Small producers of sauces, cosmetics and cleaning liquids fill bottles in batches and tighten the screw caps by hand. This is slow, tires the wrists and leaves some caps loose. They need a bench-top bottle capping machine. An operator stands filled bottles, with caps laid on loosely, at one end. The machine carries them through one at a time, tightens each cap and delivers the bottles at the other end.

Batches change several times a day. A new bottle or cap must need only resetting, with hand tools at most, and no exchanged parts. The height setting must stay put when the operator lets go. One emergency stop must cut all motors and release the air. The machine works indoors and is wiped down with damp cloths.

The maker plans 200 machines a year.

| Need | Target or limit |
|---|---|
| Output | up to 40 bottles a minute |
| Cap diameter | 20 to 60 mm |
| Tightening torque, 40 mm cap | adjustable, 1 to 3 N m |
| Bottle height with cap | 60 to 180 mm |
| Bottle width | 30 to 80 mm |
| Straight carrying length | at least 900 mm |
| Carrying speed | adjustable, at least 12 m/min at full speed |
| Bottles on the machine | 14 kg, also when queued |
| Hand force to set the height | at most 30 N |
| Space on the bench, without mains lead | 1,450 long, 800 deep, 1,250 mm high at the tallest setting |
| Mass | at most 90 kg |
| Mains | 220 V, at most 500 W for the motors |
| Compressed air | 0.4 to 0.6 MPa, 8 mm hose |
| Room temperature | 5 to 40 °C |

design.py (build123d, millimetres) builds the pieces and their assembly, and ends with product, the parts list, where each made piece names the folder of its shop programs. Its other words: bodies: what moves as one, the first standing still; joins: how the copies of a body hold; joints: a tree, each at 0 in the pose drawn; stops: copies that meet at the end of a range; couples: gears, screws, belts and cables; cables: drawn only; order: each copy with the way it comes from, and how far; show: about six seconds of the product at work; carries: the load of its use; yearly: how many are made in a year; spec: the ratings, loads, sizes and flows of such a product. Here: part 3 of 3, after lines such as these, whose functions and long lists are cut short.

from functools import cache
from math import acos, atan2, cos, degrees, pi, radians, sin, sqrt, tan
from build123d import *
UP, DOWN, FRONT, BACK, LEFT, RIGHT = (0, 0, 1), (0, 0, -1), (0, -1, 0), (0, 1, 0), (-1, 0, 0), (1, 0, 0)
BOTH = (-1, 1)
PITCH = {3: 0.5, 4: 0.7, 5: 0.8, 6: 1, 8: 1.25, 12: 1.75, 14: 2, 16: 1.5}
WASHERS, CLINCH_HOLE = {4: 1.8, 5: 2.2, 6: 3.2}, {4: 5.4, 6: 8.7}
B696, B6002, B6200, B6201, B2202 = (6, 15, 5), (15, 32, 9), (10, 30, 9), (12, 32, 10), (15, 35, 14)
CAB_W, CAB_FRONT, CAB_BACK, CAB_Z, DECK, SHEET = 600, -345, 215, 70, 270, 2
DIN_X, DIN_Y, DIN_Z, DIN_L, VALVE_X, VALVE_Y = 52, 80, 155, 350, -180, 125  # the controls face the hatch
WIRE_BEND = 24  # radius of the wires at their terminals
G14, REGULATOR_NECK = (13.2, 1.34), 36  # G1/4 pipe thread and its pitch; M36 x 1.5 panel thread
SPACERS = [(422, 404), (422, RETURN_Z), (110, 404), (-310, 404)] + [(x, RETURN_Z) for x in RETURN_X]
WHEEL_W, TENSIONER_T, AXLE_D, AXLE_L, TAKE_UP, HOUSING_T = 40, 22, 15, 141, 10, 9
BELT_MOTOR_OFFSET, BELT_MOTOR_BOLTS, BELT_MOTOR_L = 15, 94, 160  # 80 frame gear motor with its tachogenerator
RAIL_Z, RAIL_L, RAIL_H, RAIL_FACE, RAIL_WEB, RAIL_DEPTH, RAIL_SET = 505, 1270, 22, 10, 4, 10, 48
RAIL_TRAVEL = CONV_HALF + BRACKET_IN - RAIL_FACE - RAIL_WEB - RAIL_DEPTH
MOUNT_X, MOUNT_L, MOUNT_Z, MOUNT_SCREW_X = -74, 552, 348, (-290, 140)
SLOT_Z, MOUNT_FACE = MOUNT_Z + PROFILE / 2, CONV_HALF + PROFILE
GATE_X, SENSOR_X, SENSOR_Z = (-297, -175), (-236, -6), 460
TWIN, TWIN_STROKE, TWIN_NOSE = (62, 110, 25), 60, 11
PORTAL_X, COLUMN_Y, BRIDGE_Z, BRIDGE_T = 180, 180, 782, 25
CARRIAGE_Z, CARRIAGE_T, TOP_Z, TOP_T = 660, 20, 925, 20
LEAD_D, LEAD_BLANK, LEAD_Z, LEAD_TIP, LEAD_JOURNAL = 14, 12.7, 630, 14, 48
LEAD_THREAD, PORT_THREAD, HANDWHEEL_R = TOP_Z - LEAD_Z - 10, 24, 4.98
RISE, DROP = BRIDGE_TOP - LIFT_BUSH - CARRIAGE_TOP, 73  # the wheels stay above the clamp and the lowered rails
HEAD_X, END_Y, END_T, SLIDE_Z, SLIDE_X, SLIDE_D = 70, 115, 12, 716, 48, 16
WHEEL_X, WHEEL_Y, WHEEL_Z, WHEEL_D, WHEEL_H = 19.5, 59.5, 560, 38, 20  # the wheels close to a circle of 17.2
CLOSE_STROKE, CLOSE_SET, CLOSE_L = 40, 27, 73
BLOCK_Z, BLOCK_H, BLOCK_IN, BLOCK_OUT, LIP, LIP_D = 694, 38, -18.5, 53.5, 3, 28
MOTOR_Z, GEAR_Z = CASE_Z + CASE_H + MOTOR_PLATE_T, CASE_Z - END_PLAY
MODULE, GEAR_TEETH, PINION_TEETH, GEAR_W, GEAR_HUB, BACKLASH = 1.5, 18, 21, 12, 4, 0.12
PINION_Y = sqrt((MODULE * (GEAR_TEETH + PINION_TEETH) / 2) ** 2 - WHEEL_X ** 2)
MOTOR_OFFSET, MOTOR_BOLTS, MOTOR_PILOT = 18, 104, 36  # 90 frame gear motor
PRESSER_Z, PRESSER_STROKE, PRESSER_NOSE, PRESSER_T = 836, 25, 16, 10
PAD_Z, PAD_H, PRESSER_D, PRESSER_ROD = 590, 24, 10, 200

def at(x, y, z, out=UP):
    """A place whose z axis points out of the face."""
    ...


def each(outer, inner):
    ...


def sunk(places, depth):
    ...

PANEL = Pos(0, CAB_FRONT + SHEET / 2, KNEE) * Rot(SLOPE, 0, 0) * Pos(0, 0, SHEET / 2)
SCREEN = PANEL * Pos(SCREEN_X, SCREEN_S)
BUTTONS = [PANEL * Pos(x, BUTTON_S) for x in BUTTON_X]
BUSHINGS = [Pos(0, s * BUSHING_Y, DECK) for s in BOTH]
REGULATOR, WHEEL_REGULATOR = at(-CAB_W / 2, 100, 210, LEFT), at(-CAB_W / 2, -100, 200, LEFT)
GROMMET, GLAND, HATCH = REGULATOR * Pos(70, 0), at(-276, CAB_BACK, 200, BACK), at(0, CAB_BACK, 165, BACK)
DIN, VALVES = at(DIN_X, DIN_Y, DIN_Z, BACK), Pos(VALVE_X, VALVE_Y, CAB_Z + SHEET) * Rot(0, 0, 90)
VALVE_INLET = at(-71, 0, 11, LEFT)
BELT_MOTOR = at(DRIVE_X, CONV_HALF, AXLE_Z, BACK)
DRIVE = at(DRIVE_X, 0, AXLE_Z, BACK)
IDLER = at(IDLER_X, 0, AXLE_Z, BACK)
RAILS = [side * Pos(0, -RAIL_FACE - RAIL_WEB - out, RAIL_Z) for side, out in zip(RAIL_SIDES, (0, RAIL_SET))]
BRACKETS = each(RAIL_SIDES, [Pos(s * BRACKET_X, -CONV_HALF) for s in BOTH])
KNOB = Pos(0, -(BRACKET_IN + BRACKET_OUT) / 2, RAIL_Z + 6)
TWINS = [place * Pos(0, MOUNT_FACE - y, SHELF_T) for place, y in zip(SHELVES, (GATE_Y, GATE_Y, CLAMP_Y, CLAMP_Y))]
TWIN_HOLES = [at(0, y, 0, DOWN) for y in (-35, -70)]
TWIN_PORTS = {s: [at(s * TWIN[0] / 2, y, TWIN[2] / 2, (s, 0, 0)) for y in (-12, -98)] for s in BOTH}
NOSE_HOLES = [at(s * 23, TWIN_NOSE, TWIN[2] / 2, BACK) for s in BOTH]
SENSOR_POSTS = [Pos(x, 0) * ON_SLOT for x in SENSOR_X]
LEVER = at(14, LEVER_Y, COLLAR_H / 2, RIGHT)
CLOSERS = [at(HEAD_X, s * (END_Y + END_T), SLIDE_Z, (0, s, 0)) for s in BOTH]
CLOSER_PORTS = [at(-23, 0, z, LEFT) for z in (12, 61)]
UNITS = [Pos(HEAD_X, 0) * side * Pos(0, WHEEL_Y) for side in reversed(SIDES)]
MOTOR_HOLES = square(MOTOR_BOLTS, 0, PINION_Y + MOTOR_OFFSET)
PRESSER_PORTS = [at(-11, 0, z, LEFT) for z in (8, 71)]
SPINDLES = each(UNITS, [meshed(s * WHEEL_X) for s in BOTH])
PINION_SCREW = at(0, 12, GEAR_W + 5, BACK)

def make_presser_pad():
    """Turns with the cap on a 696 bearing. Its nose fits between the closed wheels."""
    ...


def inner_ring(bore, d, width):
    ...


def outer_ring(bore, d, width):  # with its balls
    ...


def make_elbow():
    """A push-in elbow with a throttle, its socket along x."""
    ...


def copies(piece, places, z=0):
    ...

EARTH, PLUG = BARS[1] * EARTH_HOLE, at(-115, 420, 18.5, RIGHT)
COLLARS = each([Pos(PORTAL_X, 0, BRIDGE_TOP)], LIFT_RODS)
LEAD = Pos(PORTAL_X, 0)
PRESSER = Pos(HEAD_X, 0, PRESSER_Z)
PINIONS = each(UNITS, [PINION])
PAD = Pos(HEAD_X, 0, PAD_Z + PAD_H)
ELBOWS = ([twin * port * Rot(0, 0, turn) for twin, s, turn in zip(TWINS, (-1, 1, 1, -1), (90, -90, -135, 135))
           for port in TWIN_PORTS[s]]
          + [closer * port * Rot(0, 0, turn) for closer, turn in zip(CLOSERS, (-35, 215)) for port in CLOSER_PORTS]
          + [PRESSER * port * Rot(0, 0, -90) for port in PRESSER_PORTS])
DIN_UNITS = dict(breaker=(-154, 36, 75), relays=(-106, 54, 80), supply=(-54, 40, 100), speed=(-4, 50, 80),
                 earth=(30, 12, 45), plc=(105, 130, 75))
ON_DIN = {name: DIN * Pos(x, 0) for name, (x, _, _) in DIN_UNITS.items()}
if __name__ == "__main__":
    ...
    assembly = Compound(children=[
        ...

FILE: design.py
        PAD * Pos(0, 0, -B696[2]) * outer_ring(*B696),  # Pad bearing outer-1
        PAD * Pos(0, 0, -B696[2]) * inner_ring(*B696),  # Pad bearing inner-1
        PAD * Pos(0, 0, -PAD_H) * make_presser_pad(),  # Presser pad-1
        *copies(make_elbow(), ELBOWS),  # Elbow
    ])


# The product

def kit(name, count=1, k=0):
    """The k-th set of so many copies."""
    return [f"{name}-{k * count + i + 1}" for i in range(count)]


def kits(k, counts):
    return [copy for name, count in counts.items() for copy in kit(name, count, k)]


def pairs(a, b, count, kind, share=1):
    return [[f"{a}-{i + 1}", f"{b}-{i // share + 1}", kind] for i in range(count)]


def put(names, way=UP, travel=60):
    return {"put": names, "from": way, "travel": travel}


def routed(names, *moves):
    return {"put": names, "path": moves}

def built(name, steps, way=UP, travel=60):
    return [{"group": name, "steps": steps}, put(["@" + name], way, travel)]


def point(place):
    return [round(v, 2) for v in place.position]


def outward(place, s=1):
    return [round(s * v, 4) for v in place.z_axis.direction]


def made(material, finish, *names, **more):
    return {name: {"folder": name.lower().replace(" ", "_"), "material": material, "finish": finish, **more} for name in names}


def bought(what, finish, material, grams, *names, **more):
    return {name: {"bought": what, "finish": finish, "material": material, "grams": grams, **more} for name in names}


def thread(male, d, pitch, start, end):
    return {"male": male, "d": d, "pitch": pitch, "from": start, "to": end}


def tapped(places, m, depth):
    return [thread(False, m, PITCH[m], point(a), point(b)) for a, b in zip(places, sunk(places, depth))]


def along_z(male, d, pitch, start, end):
    return [thread(male, d, pitch, [0, 0, start], [0, 0, end])]


def with_washers(m, length, grams, *names):
    return bought(f"socket cap screw M{m} x {length} with captive spring and plain washers", "stainless steel", SS, grams, *names,
                  threads=along_z(True, m, PITCH[m], WASHERS[m] - length, 0))


def lock_screws(m, length, grams, *names):
    return bought(f"button head screw M{m} x {length} with captive spring lock washer and plain washer", "stainless steel", SS, grams,
                  *names, threads=along_z(True, m, PITCH[m], WASHERS[m] - length, 0))


def clinch_nuts(m, grams, *names):
    """The kind made for aluminium sheet."""
    return bought(f"CLINCH M{m}", "stainless steel", "stainless steel 303", grams, *names)


# The gear cases are packed with food-grade grease above their 2RS bearings, and the lead screw is greased
# Screws, the closing rods' studs and the presser rod get thread-locker where they turn or shake
STANDARD = {
    "ISO4762 M4x10": ["Screen screw", "Spindle screw"], "ISO4762 M4x12": ["Finger screw"], "ISO4762 M4x20": ["Jaw screw"],
    "ISO4762 M4x30": ["Valve screw"], "ISO4762 M5x8": ["Earth screw"], "ISO4762 M5x20": ["Presser guide screw"],
    "ISO4762 M5x12": ["Regulator screw"], "ISO4762 M5x25": ["Tensioner screw", "Collar screw"],
    "ISO4762 M5x65": ["Conveyor motor screw"], "ISO4762 M5x75": ["Cylinder screw"],
    "ISO4762 M6x16": ["Spacer screw"], "ISO4762 M6x20": ["Foot plate screw", "Slide rod screw"],
    "ISO4762 M6x25": ["Bush screw", "End plate screw", "Post screw"],
    "ISO4762 M6x30": ["Base screw", "Conveyor screw"], "ISO4762 M6x35": ["Guide screw", "Slider screw"], "ISO4762 M8x25": ["Top plate screw"],
    "ISO4762 M8x30": ["Column screw"], "ISO4762 M8x35": ["Carriage screw"],
    "ISO7380 M3x12": ["Housing screw"], "ISO7380 M4x12": ["Bushing screw"],
    "ISO7380 M8x12": ["Rod stop"], "ISO10642 M3x8": ["Face screw", "Strip screw"],
    "ISO10642 M4x12": ["Cross rod screw"], "ISO10642 M4x16": ["Lead nut screw"], "ISO10642 M4x40": ["Case screw"],
    "ISO10642 M5x20": ["Shelf screw"], "ISO10642 M8x45": ["Bridge screw"],
    "ISO4026 M4x4": ["Cap set screw"], "ISO4026 M4x6": ["Sensor screw", "Pinion screw", "Shaft screw"], "ISO2338 5x40": ["Case dowel"],
    "ISO4026 M5x10": ["Handwheel screw"], "ISO4026 M6x12": ["Sprocket screw"],
    "ISO4032 M4": ["Bushing nut", "DIN rail nut"], "ISO4032 M5": ["Regulator nut", "Tensioner nut"], "ISO4032 M12": ["Foot nut"],
    "ISO4035 M6": ["Jack nut"], "ISO4035 M12": ["Lock nut"], "ISO7040 M5": ["Conveyor motor nut"],
    "BEARING 696": ["Pad bearing outer", "Pad bearing inner"],
    "BEARING 6002": ["Idler bearing outer", "Idler bearing inner", "Spindle bearing outer", "Spindle bearing inner"],
    "BEARING 6201": ["Gear bearing outer", "Gear bearing inner"],
    "BEARING 6200": ["Screw bearing outer", "Screw bearing inner"],
}
STEEL, ALU, BLACK, NYLON, SS = "steel C45", "aluminium 6061-T6", "black plastic", "PA6-GF30", "stainless steel 304"
PANEL_THREAD = along_z(True, 22, 1, -14, 0)
TWIN_NAME, CLOSER_NAME = "twin-rod air cylinder 20 x 60", "compact air cylinder 32 x 40 with adjustable stroke"
BELT_MOTOR_NAME = "speed-control gear motor 220 V 40 W 1:30, 43 rpm, with tachogenerator and thermal switch"
WHEEL_MOTOR_NAME = "gear motor 220 V 60 W 1:7.5, 173 rpm, with thermal switch"
DRIVE_BEARING_NAME = "self-aligning ball bearing 2202-2RS, 15 x 35 x 14"
SCREEN_NAME, FOOT_NAME, PRESSER_NAME = "touchscreen 7 inch 24 V 7 W", "levelling foot 80 M12", "round air cylinder 16 x 25"
PIECES = {
    **made("aluminium 5052-H32", "aluminium", "Shell", "Cabinet side", "Air side", "Stiffener", "Backing plate", "Foot bar",
           "Cover", "Hatch", "Front plate", "Rear plate"),
    **made(SS, "stainless steel", "Mounting plate", "Axle sleeve", "Cross rod", "Gate finger", "Presser rod"),
    **made("stainless steel 303", "stainless steel", "Drive shaft", "Screw cap"),
    **made("alloy steel 42CrMo4", "nickel", "Spindle"),
    **made(ALU, "aluminium", "Conveyor foot", "Spacer", "Bearing housing", "Idler", "Gate upright", "Clamp upright",
           "Gate shelf", "Clamp shelf", "Sensor post", "Bridge", "Clamp collar", "Guide support", "Carriage",
           "Head base", "Slider", "Top plate", "End plate", "Slide block", "Bearing spacer", "Bearing sleeve", "Wheel hub",
           "Gear case", "Presser post", "Presser bracket", "Presser guide"),
    **made(ALU, "black paint", "Tensioner"),
    **made("aluminium 6063-T6", "aluminium", "Column", "Mounting rail", "Guide rail"),
    **made("hardened shaft steel", "chrome", "Guide rod", "Lift rod", "Slide rod", "Idler axle"),
    **made("alloy steel 42CrMo4", "steel", "Spindle gear", "Pinion"),
    **made(SS, "stainless steel", "Lead screw", threads=along_z(True, LEAD_D, PITCH[LEAD_D], LEAD_TIP, LEAD_THREAD)),
    **made("mild steel S235", "blackened steel", "Motor plate"),
    **made("phosphor bronze", "bronze", "Lead nut", threads=along_z(False, LEAD_D, PITCH[LEAD_D], 0, BRIDGE_T)),
    **made("acetal (POM)", BLACK, "Hose bushing", "Presser pad"),
    **made("acetal (POM)", "white plastic", "Jaw"),
    **made("HDPE", "#1f8a4c plastic", "Wear strip"),
    **made("HDPE", "#c4c4c8 plastic", "Rail face"),
    **made("silicone", "#d8d2c4 plastic", "Tyre"),
    **{name: {"bought": size, "finish": "stainless steel"} for size, names in STANDARD.items() for name in names},
    **with_washers(5, 20, 6, "Twin screw"), **with_washers(6, 20, 9, "Slot screw", "Bracket screw"),
    **with_washers(5, 30, 7, "Presser bracket screw"), **with_washers(6, 12, 7, "Lift stop"), **with_washers(6, 60, 17, "Motor screw"),
    **lock_screws(4, 10, 2, "Hatch screw", "Plate screw", "DIN rail screw"), **lock_screws(5, 12, 3.5, "Cover screw"),
    **lock_screws(6, 16, 6, "Mount screw"),
    **clinch_nuts(4, 0.7, "Hatch nut", "Cover nut"), **clinch_nuts(6, 2.6, "Conveyor nut", "Bracket nut"),
    **bought("socket cap screw M6 x 80, fully threaded", "stainless steel", SS, 17, "Jack screw", threads=along_z(True, 6, 1, -80, 0)),
    **bought("rubber grommet for 8 mm hose in a 12 mm hole", "black rubber", "rubber EPDM", 1, "Grommet"),
    **bought("cable tie 4.8 wide", BLACK, "PA6", 1, "Cable tie"),
    **bought("earthed mains plug CEE 7/7 250 V 16 A, moulded on its cord", BLACK, "PVC", 55, "Plug"),
    **bought("earth terminal block, on a DIN clip that bonds the rail", "green plastic", "PA6 V0", 40, "Earth terminal"),
    **bought(FOOT_NAME, BLACK, NYLON, 70, "Foot pad"),
    **bought(FOOT_NAME, "stainless steel", SS, 90, "Foot stem", threads=along_z(True, 12, 1.75, 44, 95)),
    **bought(SCREEN_NAME, "#9a9a98 plastic", "ABS V0", 520, "Screen", threads=tapped([at(s * 86, 0, -28, DOWN) for s in BOTH], 4, 8)),
    **bought(SCREEN_NAME, "#6c7074 plastic", "PET", 10, "Screen foil"),
    **bought(SCREEN_NAME, "#9c9ca8 plastic", "glass", 30, "Display"),
    **bought("panel clamp for the touchscreen", "zinc steel", STEEL, 15, "Screen clamp"),
    **bought("selector switch 22 mm 2 pole 230 V 10 A", "chrome", "zinc", 50, "Selector switch", threads=PANEL_THREAD),
    **bought("selector switch 22 mm 2 pole 230 V 10 A", BLACK, NYLON, 6, "Selector knob"),
    **bought("push button 22 mm 24 V", "chrome", "zinc", 50, "Start switch", threads=PANEL_THREAD),
    **bought("push button 22 mm 24 V", "#1d7f66 plastic", "PC", 3, "Start button"),
    **bought("emergency stop switch 22 mm 2 pole 230 V 10 A", "chrome", "zinc", 50, "Stop switch", threads=PANEL_THREAD),
    **bought("emergency stop switch 22 mm 2 pole 230 V 10 A", "#d8323c plastic", "PC", 12, "Stop button"),
    **bought("panel potentiometer 22 mm 20k with dial", BLACK, NYLON, 25, "Speed dial", threads=PANEL_THREAD),
    **bought("panel potentiometer 22 mm 20k with dial", BLACK, "ABS", 5, "Dial knob"),
    **bought("panel nut M22 x 1", BLACK, NYLON, 3, "Panel nut", threads=along_z(False, 22, 1, 0, 5)),
    **bought("toothed lock washer DIN 6797 M5", "stainless steel", SS, 0.3, "Earth washer"),
    **bought("ring terminal M5", "brass", "brass C260", 0.5, "Earth lug"),
    **bought("DIN rail 35 x 7.5 x 350", "zinc steel", "galvanised steel DX51D", 115, "DIN rail"),
    **bought("circuit breaker 2 pole 230 V 6 A, on a DIN clip", "white plastic", "PC V0", 220, "Breaker"),
    **bought("relay block, 3 motor relays 230 V 5 A with run capacitors, on a DIN clip", "grey plastic", "PC V0", 350, "Relay block"),
    **bought("power supply 230 V to 24 V 60 W, on a DIN clip", "grey plastic", "PC V0", 330, "Power supply"),
    **bought("motor speed controller 220 V with tachogenerator input, on a DIN clip", "grey plastic", "PC V0", 200, "Speed controller"),
    **bought("PLC 24 V 8 W, 14 in 10 out, on a DIN clip", "grey plastic", "PC V0", 450, "PLC"),
    **bought("manifold with five 5/2 solenoid valves 24 V 3 W and two silencers", "aluminium", ALU, 800, "Valve bank",
             threads=[thread(False, *G14, point(VALVE_INLET), point(VALVE_INLET * Pos(0, 0, -10)))]),
    **bought("3/2 solenoid valve G1/4, normally shut, 24 V 3 W", "aluminium", ALU, 150, "Dump valve", threads=along_z(True, *G14, -8, 0)),
    **bought("panel air regulator 0.05 to 0.6 MPa with back flow, gauge in its locking knob", BLACK, ALU, 200, "Wheel regulator",
             threads=along_z(True, REGULATOR_NECK, 1.5, -SHEET, 10)),
    **bought("panel nut M36 x 1.5", BLACK, NYLON, 4, "Wheel regulator nut", threads=along_z(False, REGULATOR_NECK, 1.5, 0, 6)),
    **bought("air filter, regulator and oiler with gauge, 8 mm inlet", "aluminium", ALU, 500, "Air regulator"),
    **bought("cable gland M16 for 8 mm cord", BLACK, "PA6", 10, "Gland", threads=along_z(True, 16, 1.5, -8, 0)),
    **bought("gland nut M16 x 1.5", BLACK, "PA6", 2, "Gland nut", threads=along_z(False, 16, 1.5, 0, 5)),
    **bought(DRIVE_BEARING_NAME, "stainless steel", "stainless steel 420", 40, "Drive bearing outer"),
    **bought(DRIVE_BEARING_NAME, "stainless steel", "stainless steel 420", 20, "Drive bearing inner"),
    **bought("slat chain 820, 101.6 wide, 71 links", "#85716a plastic", "acetal (POM)", 2600, "Chain"),
    **bought("sprocket 820, 19 teeth, bore 25", BLACK, "PA6", 400, "Sprocket", threads=tapped([at(-24.5, 0, 27, LEFT)], 6, 12)),
    **bought("parallel key DIN 6885 A 8 x 7 x 28", "steel", STEEL, 12, "Sprocket key"),
    **bought("parallel key DIN 6885 A 4 x 4 x 20", "steel", STEEL, 2.4, "Motor key"),
    **bought("parallel key DIN 6885 A 3 x 3 x 10", "steel", STEEL, 0.7, "Spindle key", "Handwheel key"),
    **bought("washer DIN 9021 M4", "stainless steel", SS, 1, "Spindle washer"),
    **bought(BELT_MOTOR_NAME, "#35373b paint", "aluminium A380", 2600, "Conveyor motor"),
    **bought(BELT_MOTOR_NAME, "steel", STEEL, 40, "Conveyor motor shaft"),
    **bought(WHEEL_MOTOR_NAME, "#35373b paint", "aluminium A380", 3300, "Wheel motor"),
    **bought(WHEEL_MOTOR_NAME, "steel", STEEL, 50, "Wheel motor shaft"),
    **bought("conveyor side guide bracket for 12 mm rod", BLACK, NYLON, 170, "Rail bracket", threads=tapped([KNOB * Pos(0, 0, 11)], 8, 11)),
    **bought("star knob 50 with M8 x 14 stud", BLACK, NYLON, 35, "Star knob", threads=along_z(True, 8, 1.25, 0, 14)),
    **bought("end cap for 40 x 80 profile", BLACK, "PA6", 10, "End cap"),
    **bought("T-slot nut M6, slot 8", "zinc steel", STEEL, 9, "Mount nut", "Slot nut", "Guide nut", "Lift stop nut",
             threads=along_z(False, 6, 1, -10.5, -0.5)),
    **bought("photoelectric sensor 8 mm 24 V", "stainless steel", SS, 25, "Sensor"),
    **bought(TWIN_NAME, "aluminium", ALU, 400, "Twin cylinder", threads=tapped(TWIN_HOLES, 5, 25) + tapped(TWIN_PORTS[-1] + TWIN_PORTS[1], 5, 5)),
    **bought(TWIN_NAME, "stainless steel", SS, 170, "Twin rods", threads=tapped(NOSE_HOLES, 4, 10)),
    **bought(CLOSER_NAME, "aluminium", ALU, 300, "Closing cylinder", threads=tapped(CLOSER_PORTS, 5, 5)),
    **bought(CLOSER_NAME, "chrome", STEEL, 220, "Closing rod", threads=along_z(True, 8, 1.25, -26, -14) + along_z(True, 12, 1.75, 140, 204)),
    **bought("stroke nut M12 with buffer", BLACK, ALU, 90, "Stroke nut", threads=along_z(False, 12, 1.75, 64, 84)),
    **bought(PRESSER_NAME, "stainless steel", SS, 90, "Presser cylinder",
             threads=along_z(True, 16, 1.5, -PRESSER_NOSE, 0) + tapped(PRESSER_PORTS, 5, 5)),
    **bought("cylinder nose nut M16 x 1.5", "stainless steel", SS, 10, "Presser nut", threads=along_z(False, 16, 1.5, 0, 6)),
    **bought(PRESSER_NAME, "chrome", SS, 25, "Presser piston", threads=along_z(True, 6, 1, -32, -20)),
    **bought("push-in throttle elbow M5 for 6 mm tube", BLACK, "PBT-GF30", 9, "Elbow", threads=along_z(True, 5, 0.8, -4, 0)),
    **bought("plain bush 25 x 35 x 50", "steel", "sintered steel", 150, "Lift bush"),
    **bought("plain bush 16 x 20 x 30", "bronze", "sintered bronze", 24, "Slide bush", "Slider bush"),
    **bought("plain bush 10 x 12 x 10", "bronze", "sintered bronze", 2.5, "Presser bush"),
    **bought("handwheel 100 with handle, bore 10 with keyway", BLACK, "bakelite", 260, "Handwheel",
             threads=tapped([at(0, -16, 6, FRONT)], 5, 11)),
    **bought("clamp lever 78 with M6 x 32 stud", BLACK, "zinc", 70, "Clamp lever", threads=along_z(True, 6, 1, -32, 0)),
}

ENDS = list(enumerate(zip(("front", "rear"), (FRONT, BACK), (BACK, FRONT))))
SLIDES = ("inlet gate", "outlet gate", "front jaw", "rear jaw")
CONTROLS = ["Selector knob", "Start button", "Stop button", "Dial knob"]
SWITCHES = ["Selector switch", "Start switch", "Stop switch", "Speed dial"]
RAIL_KIT = {"Guide rail": 1, "Rail face": 1, "Face screw": 1, "Cross rod": 2, "Cross rod screw": 2, "Rod stop": 2}
UNIT_KIT = {"Slide block": 1, "Slide bush": 4, "Spindle bearing outer": 2, "Gear bearing outer": 2, "Bearing sleeve": 2,
            "Case dowel": 2, "Gear case": 1, "Motor plate": 1, "Case screw": 4, "Wheel motor": 1, "Motor screw": 4, "Closing rod": 1}
SPINDLE_KIT = {"Spindle": 1, "Spindle bearing inner": 1, "Gear bearing inner": 1, "Bearing spacer": 1, "Spindle key": 2,
               "Spindle gear": 1, "Wheel hub": 1, "Tyre": 1, "Spindle washer": 2, "Spindle screw": 2}
HEAD_KIT = {"Carriage": 1, "Head base": 1, "Base screw": 4, "Slider": 2, "Slider bush": 2, "Bush screw": 2, "Slider screw": 4, "Lift rod": 2,
            "Carriage screw": 2, "Top plate": 1, "Top plate screw": 2, "Screw bearing outer": 1, "End plate": 2,
            "End plate screw": 4, "Slide rod": 2, "Slide rod screw": 4, "Closing cylinder": 2, "Cylinder screw": 8,
            "Presser post": 1, "Post screw": 2, "Presser bracket": 1, "Presser bracket screw": 2, "Presser cylinder": 1,
            "Presser nut": 1, "Presser guide": 1, "Presser bush": 1, "Presser guide screw": 2}
DIN_NAMES = ("Breaker", "Relay block", "Power supply", "Speed controller", "Earth terminal", "PLC")
BODIES = {
    "frame": ["Shell-1"],
    "conveyor": ["Conveyor motor shaft-1", "Motor key-1", "Drive shaft-1", "Shaft screw-1", "Sprocket-1", "Sprocket key-1",
                 "Sprocket screw-1", "Drive bearing inner-1"],
    "idler": ["Idler-1", *kit("Idler bearing outer", 2)],
    "head": kits(0, HEAD_KIT) + kit("Elbow", 14)[8:],
    "handwheel": ["Lead screw-1", "Screw cap-1", "Cap set screw-1", "Screw bearing inner-1", "Handwheel key-1", "Handwheel-1",
                  "Handwheel screw-1"],
    "presser": ["Presser piston-1", "Presser rod-1", "Pad bearing inner-1"],
    "pad": ["Presser pad-1", "Pad bearing outer-1"],
    **{name.lower(): kit(name) for name in CONTROLS},
    **{SLIDES[k]: kits(k, {"Twin rods": 1, "Gate finger": 1, "Finger screw": 2}) for k in range(2)},
    **{SLIDES[k + 2]: kit("Twin rods", 1, k + 2) + kits(k, {"Jaw": 1, "Jaw screw": 2}) for k in range(2)},
    **{f"spindle {k + 1}": kits(k, SPINDLE_KIT) for k in range(4)},
    **{f"knob {k + 1}": kit("Star knob", 1, k) for k in range(4)},
    **{f"{end} {body}": kits(k, counts) for k, (end, _, _) in ENDS for body, counts in {
        "rail": RAIL_KIT, "unit": UNIT_KIT, "lever": {"Clamp lever": 1}, "stroke nut": {"Stroke nut": 1},
        "lock nut": {"Lock nut": 1}, "motor": {"Wheel motor shaft": 1, "Pinion": 1, "Pinion screw": 1}}.items()},
}


def joint(name, kind, on, place, axis, span=None, **more):
    return {"name": name, "type": kind, "on": on, "moves": name, "at": point(place), "axis": axis,
            **({"range": span} if span else {}), **more}


def stop(name, where, a, b):
    return {"joint": name, "at": where, "between": [a, b]}


LEAD_TURN, NUT_TURN = 360 / PITCH[LEAD_D], 360 / PITCH[12]
FULL_STROKE = (CLOSE_STROKE - CLOSE_SET) * NUT_TURN
# The wheels pass outside the rails on their way down, so the rear rail is moved in first
UNLOCKED = {"front lever": 60, "rear lever": 60, "knob 3": 180, "knob 4": 180, "rear rail": -RAIL_SET}
JOINTS = [
    joint("conveyor", "hinge", "frame", DRIVE, BACK),
    joint("idler", "hinge", "frame", IDLER, BACK),
    joint("head", "slide", "frame", LEAD * Pos(0, 0, BRIDGE_Z), UP, [-DROP, RISE], after=UNLOCKED, holds_by=["Clamp collar-1", "Lift rod-1"]),
    joint("handwheel", "hinge", "head", LEAD * Pos(0, 0, TOP_Z), UP, [-DROP * LEAD_TURN, RISE * LEAD_TURN],
          after=UNLOCKED, holds_by=["Lead nut-1", "Lead screw-1"]),
    # Air under its piston holds the presser up
    joint("presser", "slide", "head", PRESSER, DOWN, [0, PRESSER_STROKE], holds_by=["Presser cylinder-1", "Presser piston-1"]),
    joint("pad", "hinge", "presser", PAD, UP),
    joint("selector knob", "hinge", "frame", BUTTONS[0], outward(PANEL), [0, 90]),
    joint("start button", "slide", "frame", BUTTONS[1], outward(PANEL, -1), [0, 4]),
    joint("stop button", "slide", "frame", BUTTONS[2], outward(PANEL, -1), [0, 4]),
    joint("dial knob", "hinge", "frame", BUTTONS[3], outward(PANEL), [-40, 260]),
    *[joint(f"knob {k + 1}", "screw", "frame", BRACKETS[k] * KNOB, UP, [0, 360], pitch=PITCH[8]) for k in range(4)],
]
STOPS = [stop("head", -DROP, "Slider-1", "Lift stop-1"), stop("head", RISE, "Carriage-1", "Lift bush-1"),
         *[stop("presser", end, "Presser piston-1", "Presser cylinder-1") for end in (0, PRESSER_STROKE)]]
COUPLES = [
    {"follows": "idler", "drive": "conveyor", "between": ["Idler-1", "Sprocket-1"], "belt": "Chain-1"},
    {"follows": "head", "drive": "handwheel", "ratio": 1 / LEAD_TURN, "between": ["Lead nut-1", "Lead screw-1"]},
]
for k, name in enumerate(SLIDES):  # air holds these, and the wheel units, at either end
    span = [-TWIN_STROKE, 0] if name == "outlet gate" else [0, TWIN_STROKE]
    JOINTS.append(joint(name, "slide", "frame", TWINS[k], FRONT if name == "rear jaw" else BACK, span))
    STOPS += [stop(name, end, f"Twin rods-{k + 1}", f"Twin cylinder-{k + 1}") for end in span]

for k, (end, out, inward) in ENDS:
    span = [-k * RAIL_SET, RAIL_TRAVEL - k * RAIL_SET]
    JOINTS += [
        joint(f"{end} rail", "slide", "frame", RAILS[k], out, span, after={f"knob {2 * k + i}": 180 for i in (1, 2)},
              holds_by=[f"Star knob-{2 * k + 1}", f"Cross rod-{2 * k + 1}"]),
        joint(f"{end} lever", "screw", "frame", COLLARS[k] * LEVER, RIGHT, [0, 90], pitch=PITCH[6]),
        joint(f"{end} unit", "slide", "head", CLOSERS[k], inward, [0, CLOSE_STROKE],
              after={f"{end} lock nut": FULL_STROKE, f"{end} stroke nut": FULL_STROKE}),
        joint(f"{end} lock nut", "screw", f"{end} unit", CLOSERS[k], out, [0, FULL_STROKE], pitch=PITCH[12]),
        joint(f"{end} stroke nut", "screw", f"{end} unit", CLOSERS[k], out, [-10 * NUT_TURN, FULL_STROKE], pitch=PITCH[12],
              after={f"{end} lock nut": FULL_STROKE}, holds_by=[f"Lock nut-{k + 1}", f"Stroke nut-{k + 1}"]),
        joint(f"{end} motor", "hinge", f"{end} unit", PINIONS[k] * Pos(0, 0, MOTOR_Z), UP),
    ]
    STOPS += [stop(f"{end} rail", span[0], f"Rod stop-{2 * k + 1}", f"Rail bracket-{2 * k + 1}"),
              stop(f"{end} rail", span[1], f"Guide rail-{k + 1}", f"Rail bracket-{2 * k + 1}"),
              stop(f"{end} unit", 0, f"Closing rod-{k + 1}", f"Closing cylinder-{k + 1}"),
              stop(f"{end} unit", CLOSE_STROKE, f"Stroke nut-{k + 1}", f"Closing cylinder-{k + 1}")]
    for i in (2 * k + 1, 2 * k + 2):
        JOINTS.append(joint(f"spindle {i}", "hinge", f"{end} unit", SPINDLES[i - 1] * Pos(0, 0, BLOCK_Z), UP))
        COUPLES.append({"follows": f"spindle {i}", "drive": f"{end} motor", "ratio": -PINION_TEETH / GEAR_TEETH,
                        "between": [f"Spindle gear-{i}", f"Pinion-{k + 1}"]})

JOINS = [
    *[[f"{name}-1", "Shell-1", "weld"] for name in ("Cabinet side", "Air side", "Stiffener", "Backing plate")],  # TIG
    ["Foot bar-1", "Cabinet side-1", "weld"], ["Foot bar-2", "Air side-1", "weld"],
    *[[f"{name}-1", "DIN rail-1", "clamp"] for name in DIN_NAMES], ["Grommet-1", "Air side-1", "snap"],
    *pairs("Hatch nut", "Shell", 6, "press", 6), *pairs("Cover nut", "Cover", 4, "press", 4),
    *[[name, f"{end.title()} plate-1", "press"] for k, (end, _, _) in ENDS for name in kits(k, {"Conveyor nut": 2, "Bracket nut": 4})],
    *pairs("End cap", "Mounting rail", 4, "press", 2), *pairs("Lift bush", "Bridge", 2, "press", 2),
    *pairs("Slider bush", "Slider", 2, "press"), *pairs("Slide bush", "Slide block", 8, "press", 4),
    *pairs("Drive bearing outer", "Bearing housing", 1, "press"), *pairs("Drive bearing inner", "Drive shaft", 1, "press"),
    *pairs("Idler bearing outer", "Idler", 2, "press", 2),
    *pairs("Idler bearing inner", "Idler axle", 2, "press", 2),  # a push fit on h6 shafting, between the sleeves
    *pairs("Screw bearing outer", "Top plate", 1, "press"), *pairs("Screw bearing inner", "Lead screw", 1, "press"),
    *pairs("Spindle bearing inner", "Spindle", 4, "press"), *pairs("Gear bearing inner", "Spindle", 4, "press"),
    *pairs("Case dowel", "Slide block", 4, "press", 2), *pairs("Presser bush", "Presser guide", 1, "press"),
    *pairs("Pad bearing outer", "Presser pad", 1, "press"), *pairs("Pad bearing inner", "Presser rod", 1, "press"),
    *pairs("Tyre", "Wheel hub", 4, "overmould"),
]


def bearing(name, k=0):
    return kits(k, {f"{name} bearing outer": 1, f"{name} bearing inner": 1})


def elbows(k):
    return put(kit("Elbow", 2, k), outward(ELBOWS[2 * k]), 30)


def panel_steps():
    inside = lambda depth, x: (outward(PANEL, -depth), (x, 0, 0), (0, 0, -200))
    steps = [put(["Screen-1", "Screen foil-1", "Display-1"], outward(PANEL)),
             routed(kit("Screen clamp", 2), *inside(40, 50)), routed(kit("Screen screw", 2), *inside(20, 50))]
    steps += [put([f"{a}-1", f"{b}-1"], outward(PANEL)) for a, b in zip(SWITCHES, CONTROLS)]
    return steps + [routed(kit("Panel nut", 4), *inside(55, -50))]


def cheek_steps(k, end, out, inward):
    nuts = kit("Mount nut", 2, k) + (kit("Slot nut", 2, 3) if k else kit("Slot nut", 6) + kit("Slot nut", 2, 4))
    rail = [put(kit("Mounting rail", 1, k)), put(nuts, LEFT, MOUNT_L),
            put(kit("End cap", 1, 2 * k), LEFT, 20), put(kit("End cap", 1, 2 * k + 1), RIGHT, 20)]
    return [put([f"{end.title()} plate-1"]), put(kit("Bracket nut", 4, k), inward),
            routed(kit("Conveyor nut", 2, k), (0, 0, 10), (0, 60 * inward[1], 0)),
            *built(f"{end} mounting rail", rail, out), put(kit("Mount screw", 2, k), inward, 40),
            put(kit("Wear strip", 1, k), inward), put(kit("Strip screw", 1, k))]


def conveyor_steps():
    drive = [put(["Drive shaft-1"]), put(["Sprocket key-1"], RIGHT, 20), put(["Sprocket-1"], FRONT, 100), put(["Sprocket screw-1"], LEFT)]
    idler = [put(["Idler-1"]), put(bearing("Idler"), FRONT), put(["Idler axle-1"], BACK, AXLE_L),
             put(bearing("Idler", 1), BACK, 70),  # with a sleeve that bears on both its rings
             put(["Axle sleeve-1"], FRONT), put(["Axle sleeve-2"], BACK)]
    steps = [*cheek_steps(0, *ENDS[0][1]), put(["Bearing housing-1"], BACK), put(kit("Housing screw", 3), BACK),
             put(bearing("Drive"), FRONT), *built("drive", drive, BACK), *built("idler axle", idler, BACK),
             put(kit("Spacer", len(SPACERS)), BACK), put(kit("Spacer screw", len(SPACERS)), FRONT),
             *built("rear cheek", cheek_steps(1, *ENDS[1][1]), BACK), put(kit("Spacer screw", len(SPACERS), 1), BACK),
             *built("conveyor motor", [put(["Conveyor motor-1", "Conveyor motor shaft-1"]), put(["Motor key-1"], RIGHT, 10)], BACK),
             put(kit("Conveyor motor screw", 4), BACK, BELT_MOTOR_L + 15),
             routed(kit("Conveyor motor nut", 4), (0, -12, 0), (-150, 0, 0)), put(["Shaft screw-1"], RIGHT, 20)]
    for k, (end, out, inward) in ENDS:
        steps += [put(kit("Tensioner", 1, k), out), put(kit("Tensioner screw", 3, k), out),
                  routed(kit("Tensioner nut", 3, k), (0, 8 * inward[1], 0), (170, 0, 0)),
                  *built(f"{end} jack", [put(kit("Jack screw", 1, k)), put(kit("Jack nut", 1, k), RIGHT, 80)], LEFT, 75)]
    return steps + [{"put": ["Chain-1"], "in_place": "threaded"}]


def rail_steps(k, end, out, inward):
    rail = [put(kit("Guide rail", 1, k)), put(kit("Cross rod", 2, k), out), put(kit("Cross rod screw", 2, k), inward),
            put(kit("Rail face", 1, k), RIGHT, RAIL_L), put(kit("Face screw", 1, k), inward), put(kit("Rail bracket", 2, k), out, 130),
            put(kit("Rod stop", 2, k), out), put(kit("Star knob", 2, k))]
    return [*built(f"{end} guide", rail, out, 150), put(kit("Bracket screw", 4, k), out, 70)]


def station_steps(k):
    out, inward = (BACK, FRONT) if k == 3 else (FRONT, BACK)
    kind, tool, screw = ("Gate", "Gate finger", "Finger screw") if k < 2 else ("Clamp", "Jaw", "Jaw screw")
    steps = [put(kit(f"{kind} upright", 1, k % 2)), put(kit(f"{kind} shelf", 1, k % 2)), put(kit("Shelf screw", 2, k)),
             put(kits(k, {"Twin cylinder": 1, "Twin rods": 1})), put(kit("Twin screw", 2, k), DOWN),
             put(kit(tool, 1, k % 2), inward), put(kit(screw, 2, k % 2), inward, 120), elbows(k)]
    return [*built(f"station {k + 1}", steps, out, 150), put(kit("Slot screw", 2, k), out)]


def unit_steps(k, out):
    steps = [put(kit("Slide block", 1, k)), put(kit("Slide bush", 2, 2 * k), (0, -out[1], 0)), put(kit("Slide bush", 2, 2 * k + 1), out)]
    for i in (2 * k, 2 * k + 1):
        spindle = [put(kit("Spindle", 1, i)), put(bearing("Spindle", i), UP, 90), put(kit("Bearing spacer", 1, i), UP, 80),
                   put(kit("Bearing sleeve", 1, i), UP, 80), put(bearing("Gear", i))]
        steps += [*built(f"spindle {i + 1}", spindle, UP, 180), put(kit("Spindle key", 2, i), list(SPINDLES[i].x_axis.direction), 8)]
    motor = [put(kits(k, {"Wheel motor": 1, "Wheel motor shaft": 1})), put(kit("Pinion", 1, k), DOWN),
             put(kit("Pinion screw", 1, k), outward(PINIONS[k] * PINION_SCREW))]
    return steps + [put(kit("Case dowel", 2, k)), put(kit("Gear case", 1, k)), put(kit("Spindle gear", 2, k)),
                    put(kit("Spindle washer", 4, k)[1::2]), put(kit("Spindle screw", 4, k)[1::2]),
                    put(kit("Motor plate", 1, k)), put(kit("Case screw", 4, k)), *built(f"wheel motor {k + 1}", motor),
                    *[routed([screw], (0, 0, 60), (4 * (hole.position.X - HEAD_X), 0, 0))
                      for screw, hole in zip(kit("Motor screw", 4, k), each([UNITS[k]], MOTOR_HOLES))]]


def head_steps():
    slides = [put(["End plate-1"]), put(kit("Slide rod", 2), BACK), put(kit("Slide rod screw", 2), FRONT),
              *built("wheel unit 1", unit_steps(0, FRONT), BACK, 290), *built("wheel unit 2", unit_steps(1, BACK), BACK, 130),
              put(["End plate-2"], BACK), put(kit("Slide rod screw", 2, 1), BACK)]
    presser = [put(["Presser bracket-1"]), put(["Presser cylinder-1", "Presser piston-1"]), put(["Presser nut-1"], DOWN),
               put(["Presser rod-1"], DOWN), elbows(6)]
    steps = [put(["Carriage-1"]), put(kit("Lift rod", 2)), put(kit("Carriage screw", 2), DOWN),
             put(["Head base-1"]), put(kit("Base screw", 4), DOWN), put(["Presser post-1"]), put(kit("Post screw", 2), DOWN)]
    for k, (end, out, inward) in ENDS:
        slider = [put(kit("Slider", 1, k)), put(kit("Bush screw", 1, k), inward), put(kit("Slider bush", 1, k))]
        steps += [*built(f"{end} slider", slider, DOWN), put(kit("Slider screw", 2, k))]
    steps += [*built("slides", slides, UP, 140), put(kit("End plate screw", 4), DOWN)]
    for k, (end, out, _) in ENDS:
        closer = [put(kits(k, {"Closing cylinder": 1, "Closing rod": 1})), put(kit("Stroke nut", 1, k), out, 110),
                  put(kit("Lock nut", 1, k), out), elbows(4 + k)]
        steps += [*built(f"{end} closer", closer, out), put(kit("Cylinder screw", 4, k), out, 220)]
    for k in range(4):  # each tyre is cured on its hub in the mould, not pushed on
        steps += built(f"wheel {k + 1}", [put(kit("Wheel hub", 1, k)), put(kit("Tyre", 1, k), DOWN)], DOWN)
    return steps + [put(kit("Spindle washer", 8)[::2], DOWN), put(kit("Spindle screw", 8)[::2], DOWN),
                    *built("presser unit", presser, UP, 380), put(kit("Presser bracket screw", 2), LEFT),
                    *built("presser guide", [put(["Presser guide-1"]), put(["Presser bush-1"])], DOWN, 110),
                    put(kit("Presser guide screw", 2), DOWN),
                    *built("pad", [put(["Presser pad-1"]), put(bearing("Pad"))], DOWN)]


BRIDGE_STEPS = [put(["Bridge-1"]), put(kit("Lift bush", 2), DOWN), put(["Lead nut-1"]), put(kit("Lead nut screw", 2)),
                put(kit("Clamp collar", 2)), put(kit("Collar screw", 4)), put(kit("Clamp lever", 2), RIGHT),
                put(kit("Guide support", 2, 1), LEFT), put(kit("Guide screw", 2, 1), LEFT)]
CONTROL_STEPS = [put(["Mounting plate-1"]), put(["DIN rail-1"], BACK), put(kit("DIN rail screw", 2), BACK),
                 put(kit("DIN rail nut", 2), FRONT), *[put([f"{name}-1"], RIGHT, 400) for name in DIN_NAMES]]
ORDER = [
    put(["Shell-1"]), routed(kit("Hatch nut", 6), (0, -20, 0), (0, 0, -200)), put(["Air side-1"], LEFT), put(["Cabinet side-1"], RIGHT),
    put(["Stiffener-1", "Backing plate-1"], DOWN, 210),
    put(kit("Foot bar", 2), DOWN),
    *[routed(kit(name), (0, 0, 20), (60, 0, 0), (0, 0, -60)) for name in ("Earth washer", "Earth lug", "Earth screw")],
    *panel_steps(),
    put(kit("Hose bushing", 2)), put(kit("Bushing screw", 4)), put(kit("Bushing nut", 4), DOWN, 220), put(["Grommet-1"], LEFT),
    put(["Air regulator-1"], LEFT), put(kit("Regulator screw", 2), LEFT), routed(kit("Regulator nut", 2), (90, 0, 0), (0, 0, -170)),
    routed(["Wheel regulator-1"], (120, 0, 0), (0, 0, -170)), put(["Wheel regulator nut-1"], LEFT),
    put(["Gland-1"], BACK), routed(["Gland nut-1"], (0, -20, 0), (70, 0, 0), (0, 0, -170)),
    put(kit("Conveyor foot", 2)), put(kit("Foot plate screw", 8)),
    *built("conveyor frame", conveyor_steps()), put(kit("Conveyor screw", 4), DOWN, 220),
    *[step for k in range(4) for step in station_steps(k)],
    put(kit("Sensor post", 2), FRONT), put(kit("Slot screw", 2, 4), FRONT),
    put(kit("Sensor", 2), FRONT, 80), put(kit("Sensor screw", 2)),
    *[step for k, ends in ENDS for step in rail_steps(k, *ends)],
    put(kit("Column", 2)), put(kit("Column screw", 4), DOWN, 230), put(kit("Guide nut", 2), UP, 310),
    put(kit("Lift stop nut", 2), UP, 270), put(kit("Lift stop", 2), LEFT),
    put(kit("Guide support", 2), LEFT, 20), put(kit("Guide screw", 2), LEFT, 45), put(kit("Guide rod", 2), UP, 300),
    *built("capping head", head_steps(), UP, 250), *built("bridge", BRIDGE_STEPS, UP, 220), put(kit("Bridge screw", 4)),
    put(["Lead screw-1"], UP, 330), put(["Screw cap-1"], DOWN, 30), put(["Cap set screw-1"], RIGHT),
    *built("top", [put(["Top plate-1"]), put(bearing("Screw"), DOWN)]), put(kit("Top plate screw", 2)),
    put(["Handwheel key-1"], RIGHT, 8), put(["Handwheel-1"]), put(["Handwheel screw-1"], FRONT, 30),
    {"put": kit("Cable tie", 2), "in_place": "tied"},
    *built("bottom", [put(["Cover-1"]), put(kit("Cover nut", 4), DOWN)], DOWN), put(kit("Cover screw", 4), DOWN),
    *[step for k in range(4) for step in built(f"foot {k + 1}", [
        put(kits(k, {"Foot pad": 1, "Foot stem": 1})), put(kit("Foot nut", 1, k))], DOWN)],
    # With the machine on its feet, valves and controls go in through the hatch
    {"group": "valves", "steps": [put(["Valve bank-1"]), put(["Dump valve-1"], FRONT)]}, routed(["@valves"], (0, 0, 50), (0, 220, 0)),
    routed(kit("Valve screw", 2), (0, 0, 70), (0, 180, 0)),
    {"group": "controls", "steps": CONTROL_STEPS}, routed(["@controls"], (0, 0, 28), (0, 160, 0)),
    routed(kit("Plate screw", 2), (0, 0, 40), (0, 60, 0)), put(["Plug-1"]), put(["Hatch-1"], BACK), put(kit("Hatch screw", 6), BACK),
]


def leaving(body, place):
    return [body, point(place), outward(place)]


def entering(body, place):
    return [body, point(place), outward(place, -1)]


def cable(d, finish, *through):
    return {"d": d, "finish": finish, "through": through}


def terminal(name, x, y):
    """A screw terminal on the face of a unit on the DIN rail."""
    return ON_DIN[name] * Pos(x, y, DIN_UNITS[name][2])


def switch_lug(k, x, y=0):
    return BUTTONS[k] * at(x, y, -30 if k == 3 else -50, DOWN)


def valve_port(k, s):  # a pair of cylinders is teed to one valve: each tube has a port of its own
    return VALVES * Pos(22 * (k - 2), 12 * s, 50)


LANES = [place.position for place in PolarLocations(10, 9).local_locations + PolarLocations(3.7, 3).local_locations]


def through_deck(side, lane):
    """One lane through a hose bushing; the cable tie under it takes any pull."""
    top = BUSHINGS[side] * Pos(LANES[lane]) * Pos(0, 0, 28)
    return [entering("frame", top), entering("frame", top * Pos(0, 0, -45))]


def over(x, way):
    """Where a line passes over the controls."""
    return ["frame", [x, DIN_Y + 70, DIN_Z + 70], way]


def ahead(name, y, way=RIGHT, x=0):
    """Where a wire passes in front of one of the controls."""
    return ["frame", point(ON_DIN[name] * Pos(x, y, 115)), way]


def bow(place, s=1):
    """A wire's half turn from an upper terminal to the front, over the controls; with s = -1, the other way."""
    return [["frame", point(place * Pos(0, -WIRE_BEND, WIRE_BEND)), (0, 0, s)],
            ["frame", point(place * Pos(0, -2 * WIRE_BEND, 0)), (0, -s, 0)]][::s]


def wire(a, b, *via, finish="black rubber", d=3):
    return cable(d, finish, leaving("frame", a), *via, entering("frame", b))


def bowed(a, b, *via, **kind):
    return wire(a, b, *bow(a), *via, **kind)


def head_loop(lane):
    """Over the top beside the motors, and down behind the head in a bow that has slack for the whole lift."""
    x, y, _ = point(Pos(LANES[lane]))
    return [["head", [x - 12, 40, 935 + y], BACK], ["head", [x - 12, y + 150, 760], DOWN],
            ["frame", [x - 115, y + 245, 520], DOWN], *through_deck(1, lane)]


TUBE_FINISH = ("black plastic", "#dcdcd8 plastic")
MOUTHS = each(ELBOWS, [at(20, 0, 10, RIGHT)])
SAGS = [(-230, -160, 340), (-230, -185, 325), (-95, -150, 345), (-95, -200, 355), (20, -178, 380), (45, -238, 395)]
MOTOR_LEADS = [
    *[[leaving(f"{end} unit", at(HEAD_X - 44.5, BOTH[k] * (WHEEL_Y + PINION_Y + MOTOR_OFFSET), 860, LEFT)), *head_loop(6 + 3 * k)[k:]]
      for k, (end, _, _) in ENDS],
    [leaving("frame", BELT_MOTOR * at(BELT_MOTOR_OFFSET, 39.5, 100, BACK)), ["frame", [-300, 150, 285], RIGHT],
     ["frame", [-40, 145, 315], RIGHT], *through_deck(1, 10)]]
MOTOR_TERMINALS = [terminal("relays", -15, 35), terminal("relays", 0, 35), terminal("speed", 0, 35)]
EARTH_LUG, DUMP_VALVE = EARTH * at(-5, 0, 1.5, LEFT), VALVES * VALVE_INLET
TO_VALVES, TO_TERMINALS = over(-125, LEFT), ["frame", [0, CAB_BACK - 18, DIN_Z + 50], DOWN]
REGULATOR_PORTS = [WHEEL_REGULATOR * at(21, y, -22, RIGHT) for y in (-10, 0, 10)]
TO_CLOSERS = [[[TO_VALVES, entering("frame", valve_port(3, -1 - k))], [over(-60, (-1, -1, 0)), entering("frame", REGULATOR_PORTS[k])]]
              for k in range(2)]  # the wheels open at full pressure, and close through their regulator
POLES = [(-9, -4, -15, "brown rubber"), (9, 4, 15, "blue rubber")]
CABLES = [  # air tubes
    *[cable(6, TUBE_FINISH[i in (1, 2, 5)], leaving("frame", MOUTHS[i]), ["frame", sag, (1, 0.1, -0.4) if i < 4 else (-0.5, 0, -1)],
            *through_deck(0, i), entering("frame", valve_port(i // 2, BOTH[i % 2]))) for i, sag in enumerate(SAGS)],
    *[cable(6, TUBE_FINISH[i], leaving("frame", MOUTHS[6 + i]), *through_deck(1, 7 + i), TO_VALVES,
            entering("frame", valve_port(2, 2 * BOTH[i]))) for i in range(2)],
    *[cable(6, TUBE_FINISH[i], leaving("head", MOUTHS[8 + i]), ["head", [12 - 4 * i, -140 - 20 * i, 830], (0, 0.3, 1)],
            *head_loop(i), *TO_CLOSERS[0][i]) for i in range(2)],
    *[cable(6, TUBE_FINISH[i], leaving("head", MOUTHS[10 + i]), ["head", [15, 170 + 30 * i, 770], LEFT],
            ["head", [-40, 170 + 10 * i, 700], DOWN], *head_loop(2 + i)[2:], *TO_CLOSERS[1][i]) for i in range(2)],
    *[cable(6, TUBE_FINISH[i], leaving("head", MOUTHS[12 + i]), *head_loop(4 + i), TO_VALVES,
            entering("frame", valve_port(4, BOTH[i]))) for i in range(2)],
    wire(valve_port(3, 1), REGULATOR_PORTS[2], finish="black plastic", d=6),
    wire(REGULATOR * at(40, 0, 23, RIGHT), DUMP_VALVE * at(0, 0, 40), entering("frame", GROMMET), ["frame", [-250, -10, 150], FRONT],
         finish="black plastic", d=8),
    # motor and sensor cables
    *[cable(6, "black rubber", *lead, TO_TERMINALS, entering("frame", end)) for lead, end in zip(MOTOR_LEADS, MOTOR_TERMINALS)],
    *[cable(2, "green rubber", *lead, TO_TERMINALS, ahead("earth", 0, DOWN), entering("frame", terminal("earth", 0, 15 + 10 * k)))
      for k, lead in enumerate(MOTOR_LEADS)],  # earth cores, in the sheaths
    wire(BELT_MOTOR * at(BELT_MOTOR_OFFSET, 39.5, 90, BACK), terminal("speed", -15, 35), ["frame", [-300, 142, 285], RIGHT],
         ["frame", [-40, 137, 315], RIGHT], *through_deck(1, 11), TO_TERMINALS, d=4),  # the tachogenerator's two cores
    *[cable(4, "black rubber", leaving("frame", SENSOR_POSTS[k] * Pos(0, SENSOR_Z - SLOT_Z, 40)),
            ["frame", [SENSOR_X[k] - 25 * k, -190, 390], (0.4, 0, -1)], *through_deck(0, 6 + k), *bow(end, -1), entering("frame", end))
      for k, end in enumerate(terminal("plc", x, -35) for x in (0, 10))],
    # mains, both poles: breaker, selector, then the emergency stop ahead of all motors and of the valves' 24 V
    cable(8, "black rubber", entering("frame", PLUG), entering("frame", GLAND * Pos(0, 0, 25)), entering("frame", GLAND * Pos(0, 0, -8))),
    *[line for breaker, lug, relay, colour in POLES for line in (
        wire(GLAND * at(lug / 2, 0, -8, DOWN), terminal("breaker", breaker, 35), ["frame", [-160, 195, 170], RIGHT], finish=colour),
        bowed(terminal("breaker", breaker, -35), switch_lug(0, -4, lug), finish=colour),
        wire(switch_lug(0, 4, lug), switch_lug(2, -4, lug), finish=colour),
        wire(switch_lug(2, 4, lug), terminal("relays", relay, -35), *bow(terminal("relays", relay, -35), -1), finish=colour),
        wire(terminal("relays", relay, -35), terminal("supply", relay, -35), ahead("relays", -35, x=relay + 28), finish=colour))],
    wire(GLAND * at(0, 2, -8, DOWN), EARTH_LUG, finish="green rubber"),
    wire(terminal("earth", 0, -35), EARTH * at(0, -5, 1.5, FRONT), over(60, LEFT), over(-230, LEFT), finish="green rubber"),

    wire(terminal("relays", 15, 35), terminal("speed", 15, 35), ahead("supply", 35), d=5),
    # 24 V and signals, in cables of several cores
    wire(terminal("supply", 0, 35), terminal("plc", -50, 35), d=5),
    bowed(terminal("supply", 0, -35), DUMP_VALVE * at(0, -60, 20, FRONT), over(-60, LEFT), d=4),
    wire(terminal("plc", -30, -35), terminal("relays", 0, -20), ahead("supply", -20, LEFT), d=5),
    wire(terminal("plc", -50, -35), valve_port(0, -3), ahead("earth", -65, LEFT, -15), TO_VALVES, d=6),
    bowed(terminal("plc", -40, -35), SCREEN * at(0, 0, -28, DOWN), d=6),
    bowed(terminal("plc", 40, -35), switch_lug(1, 0), d=4),
    bowed(terminal("speed", 0, -35), switch_lug(3, 0), d=4),
]

KNOBS = [f"knob {k + 1}" for k in range(4)]
product = {
    "name": "Tabletop four-wheel screw capper",
    "yearly": 200,
    "pieces": PIECES, "bodies": BODIES, "joins": JOINS, "joints": JOINTS, "stops": STOPS, "couples": COUPLES,
    "order": ORDER, "cables": CABLES,
    "show": [
        {"move": {knob: 180 for knob in KNOBS}, "seconds": 0.3},
        {"move": {"front rail": 16, "rear rail": 16 - RAIL_SET}, "seconds": 0.4},
        {"move": {knob: 0 for knob in KNOBS}, "seconds": 0.3},
        {"move": {"conveyor": 240, "inlet gate": TWIN_STROKE, "outlet gate": -TWIN_STROKE}, "seconds": 1},
        {"move": {"front jaw": 40, "rear jaw": 40, "presser": 15}, "seconds": 0.7},
        {"move": {"front unit": CLOSE_SET, "rear unit": CLOSE_SET, "front motor": -360, "rear motor": -360}, "seconds": 0.7},
        {"move": {"front motor": -1440, "rear motor": -1440, "pad": -1260}, "seconds": 1.2, "steady": True},
        {"move": {"front unit": 0, "rear unit": 0, "presser": 0, "front jaw": 0, "rear jaw": 0}, "seconds": 0.7},
        {"move": {"conveyor": 480, "inlet gate": 0, "outlet gate": 0}, "seconds": 0.8},
        {"move": {"front lever": 60, "rear lever": 60}, "seconds": 0.4},
        {"move": {"handwheel": 10 * LEAD_TURN}, "seconds": 0.8},
    ],
    "carries": [{"on": ["Chain-1"], "newtons": 160}],
    "spec": {"volts": 220, "watts": 500, "size": [1305, None, 1045],
             "work": [{"drive": "handwheel", "by": "hand", "out": "head", "travel": 150}],
             "loads": [{"joint": "front unit", "newtons": 480}, {"joint": "front motor", "newton_metres": 2.7},
                       {"on": "Tyre-1", "newtons": 290, "way": [-0.7, -0.7, 0]}]},
}
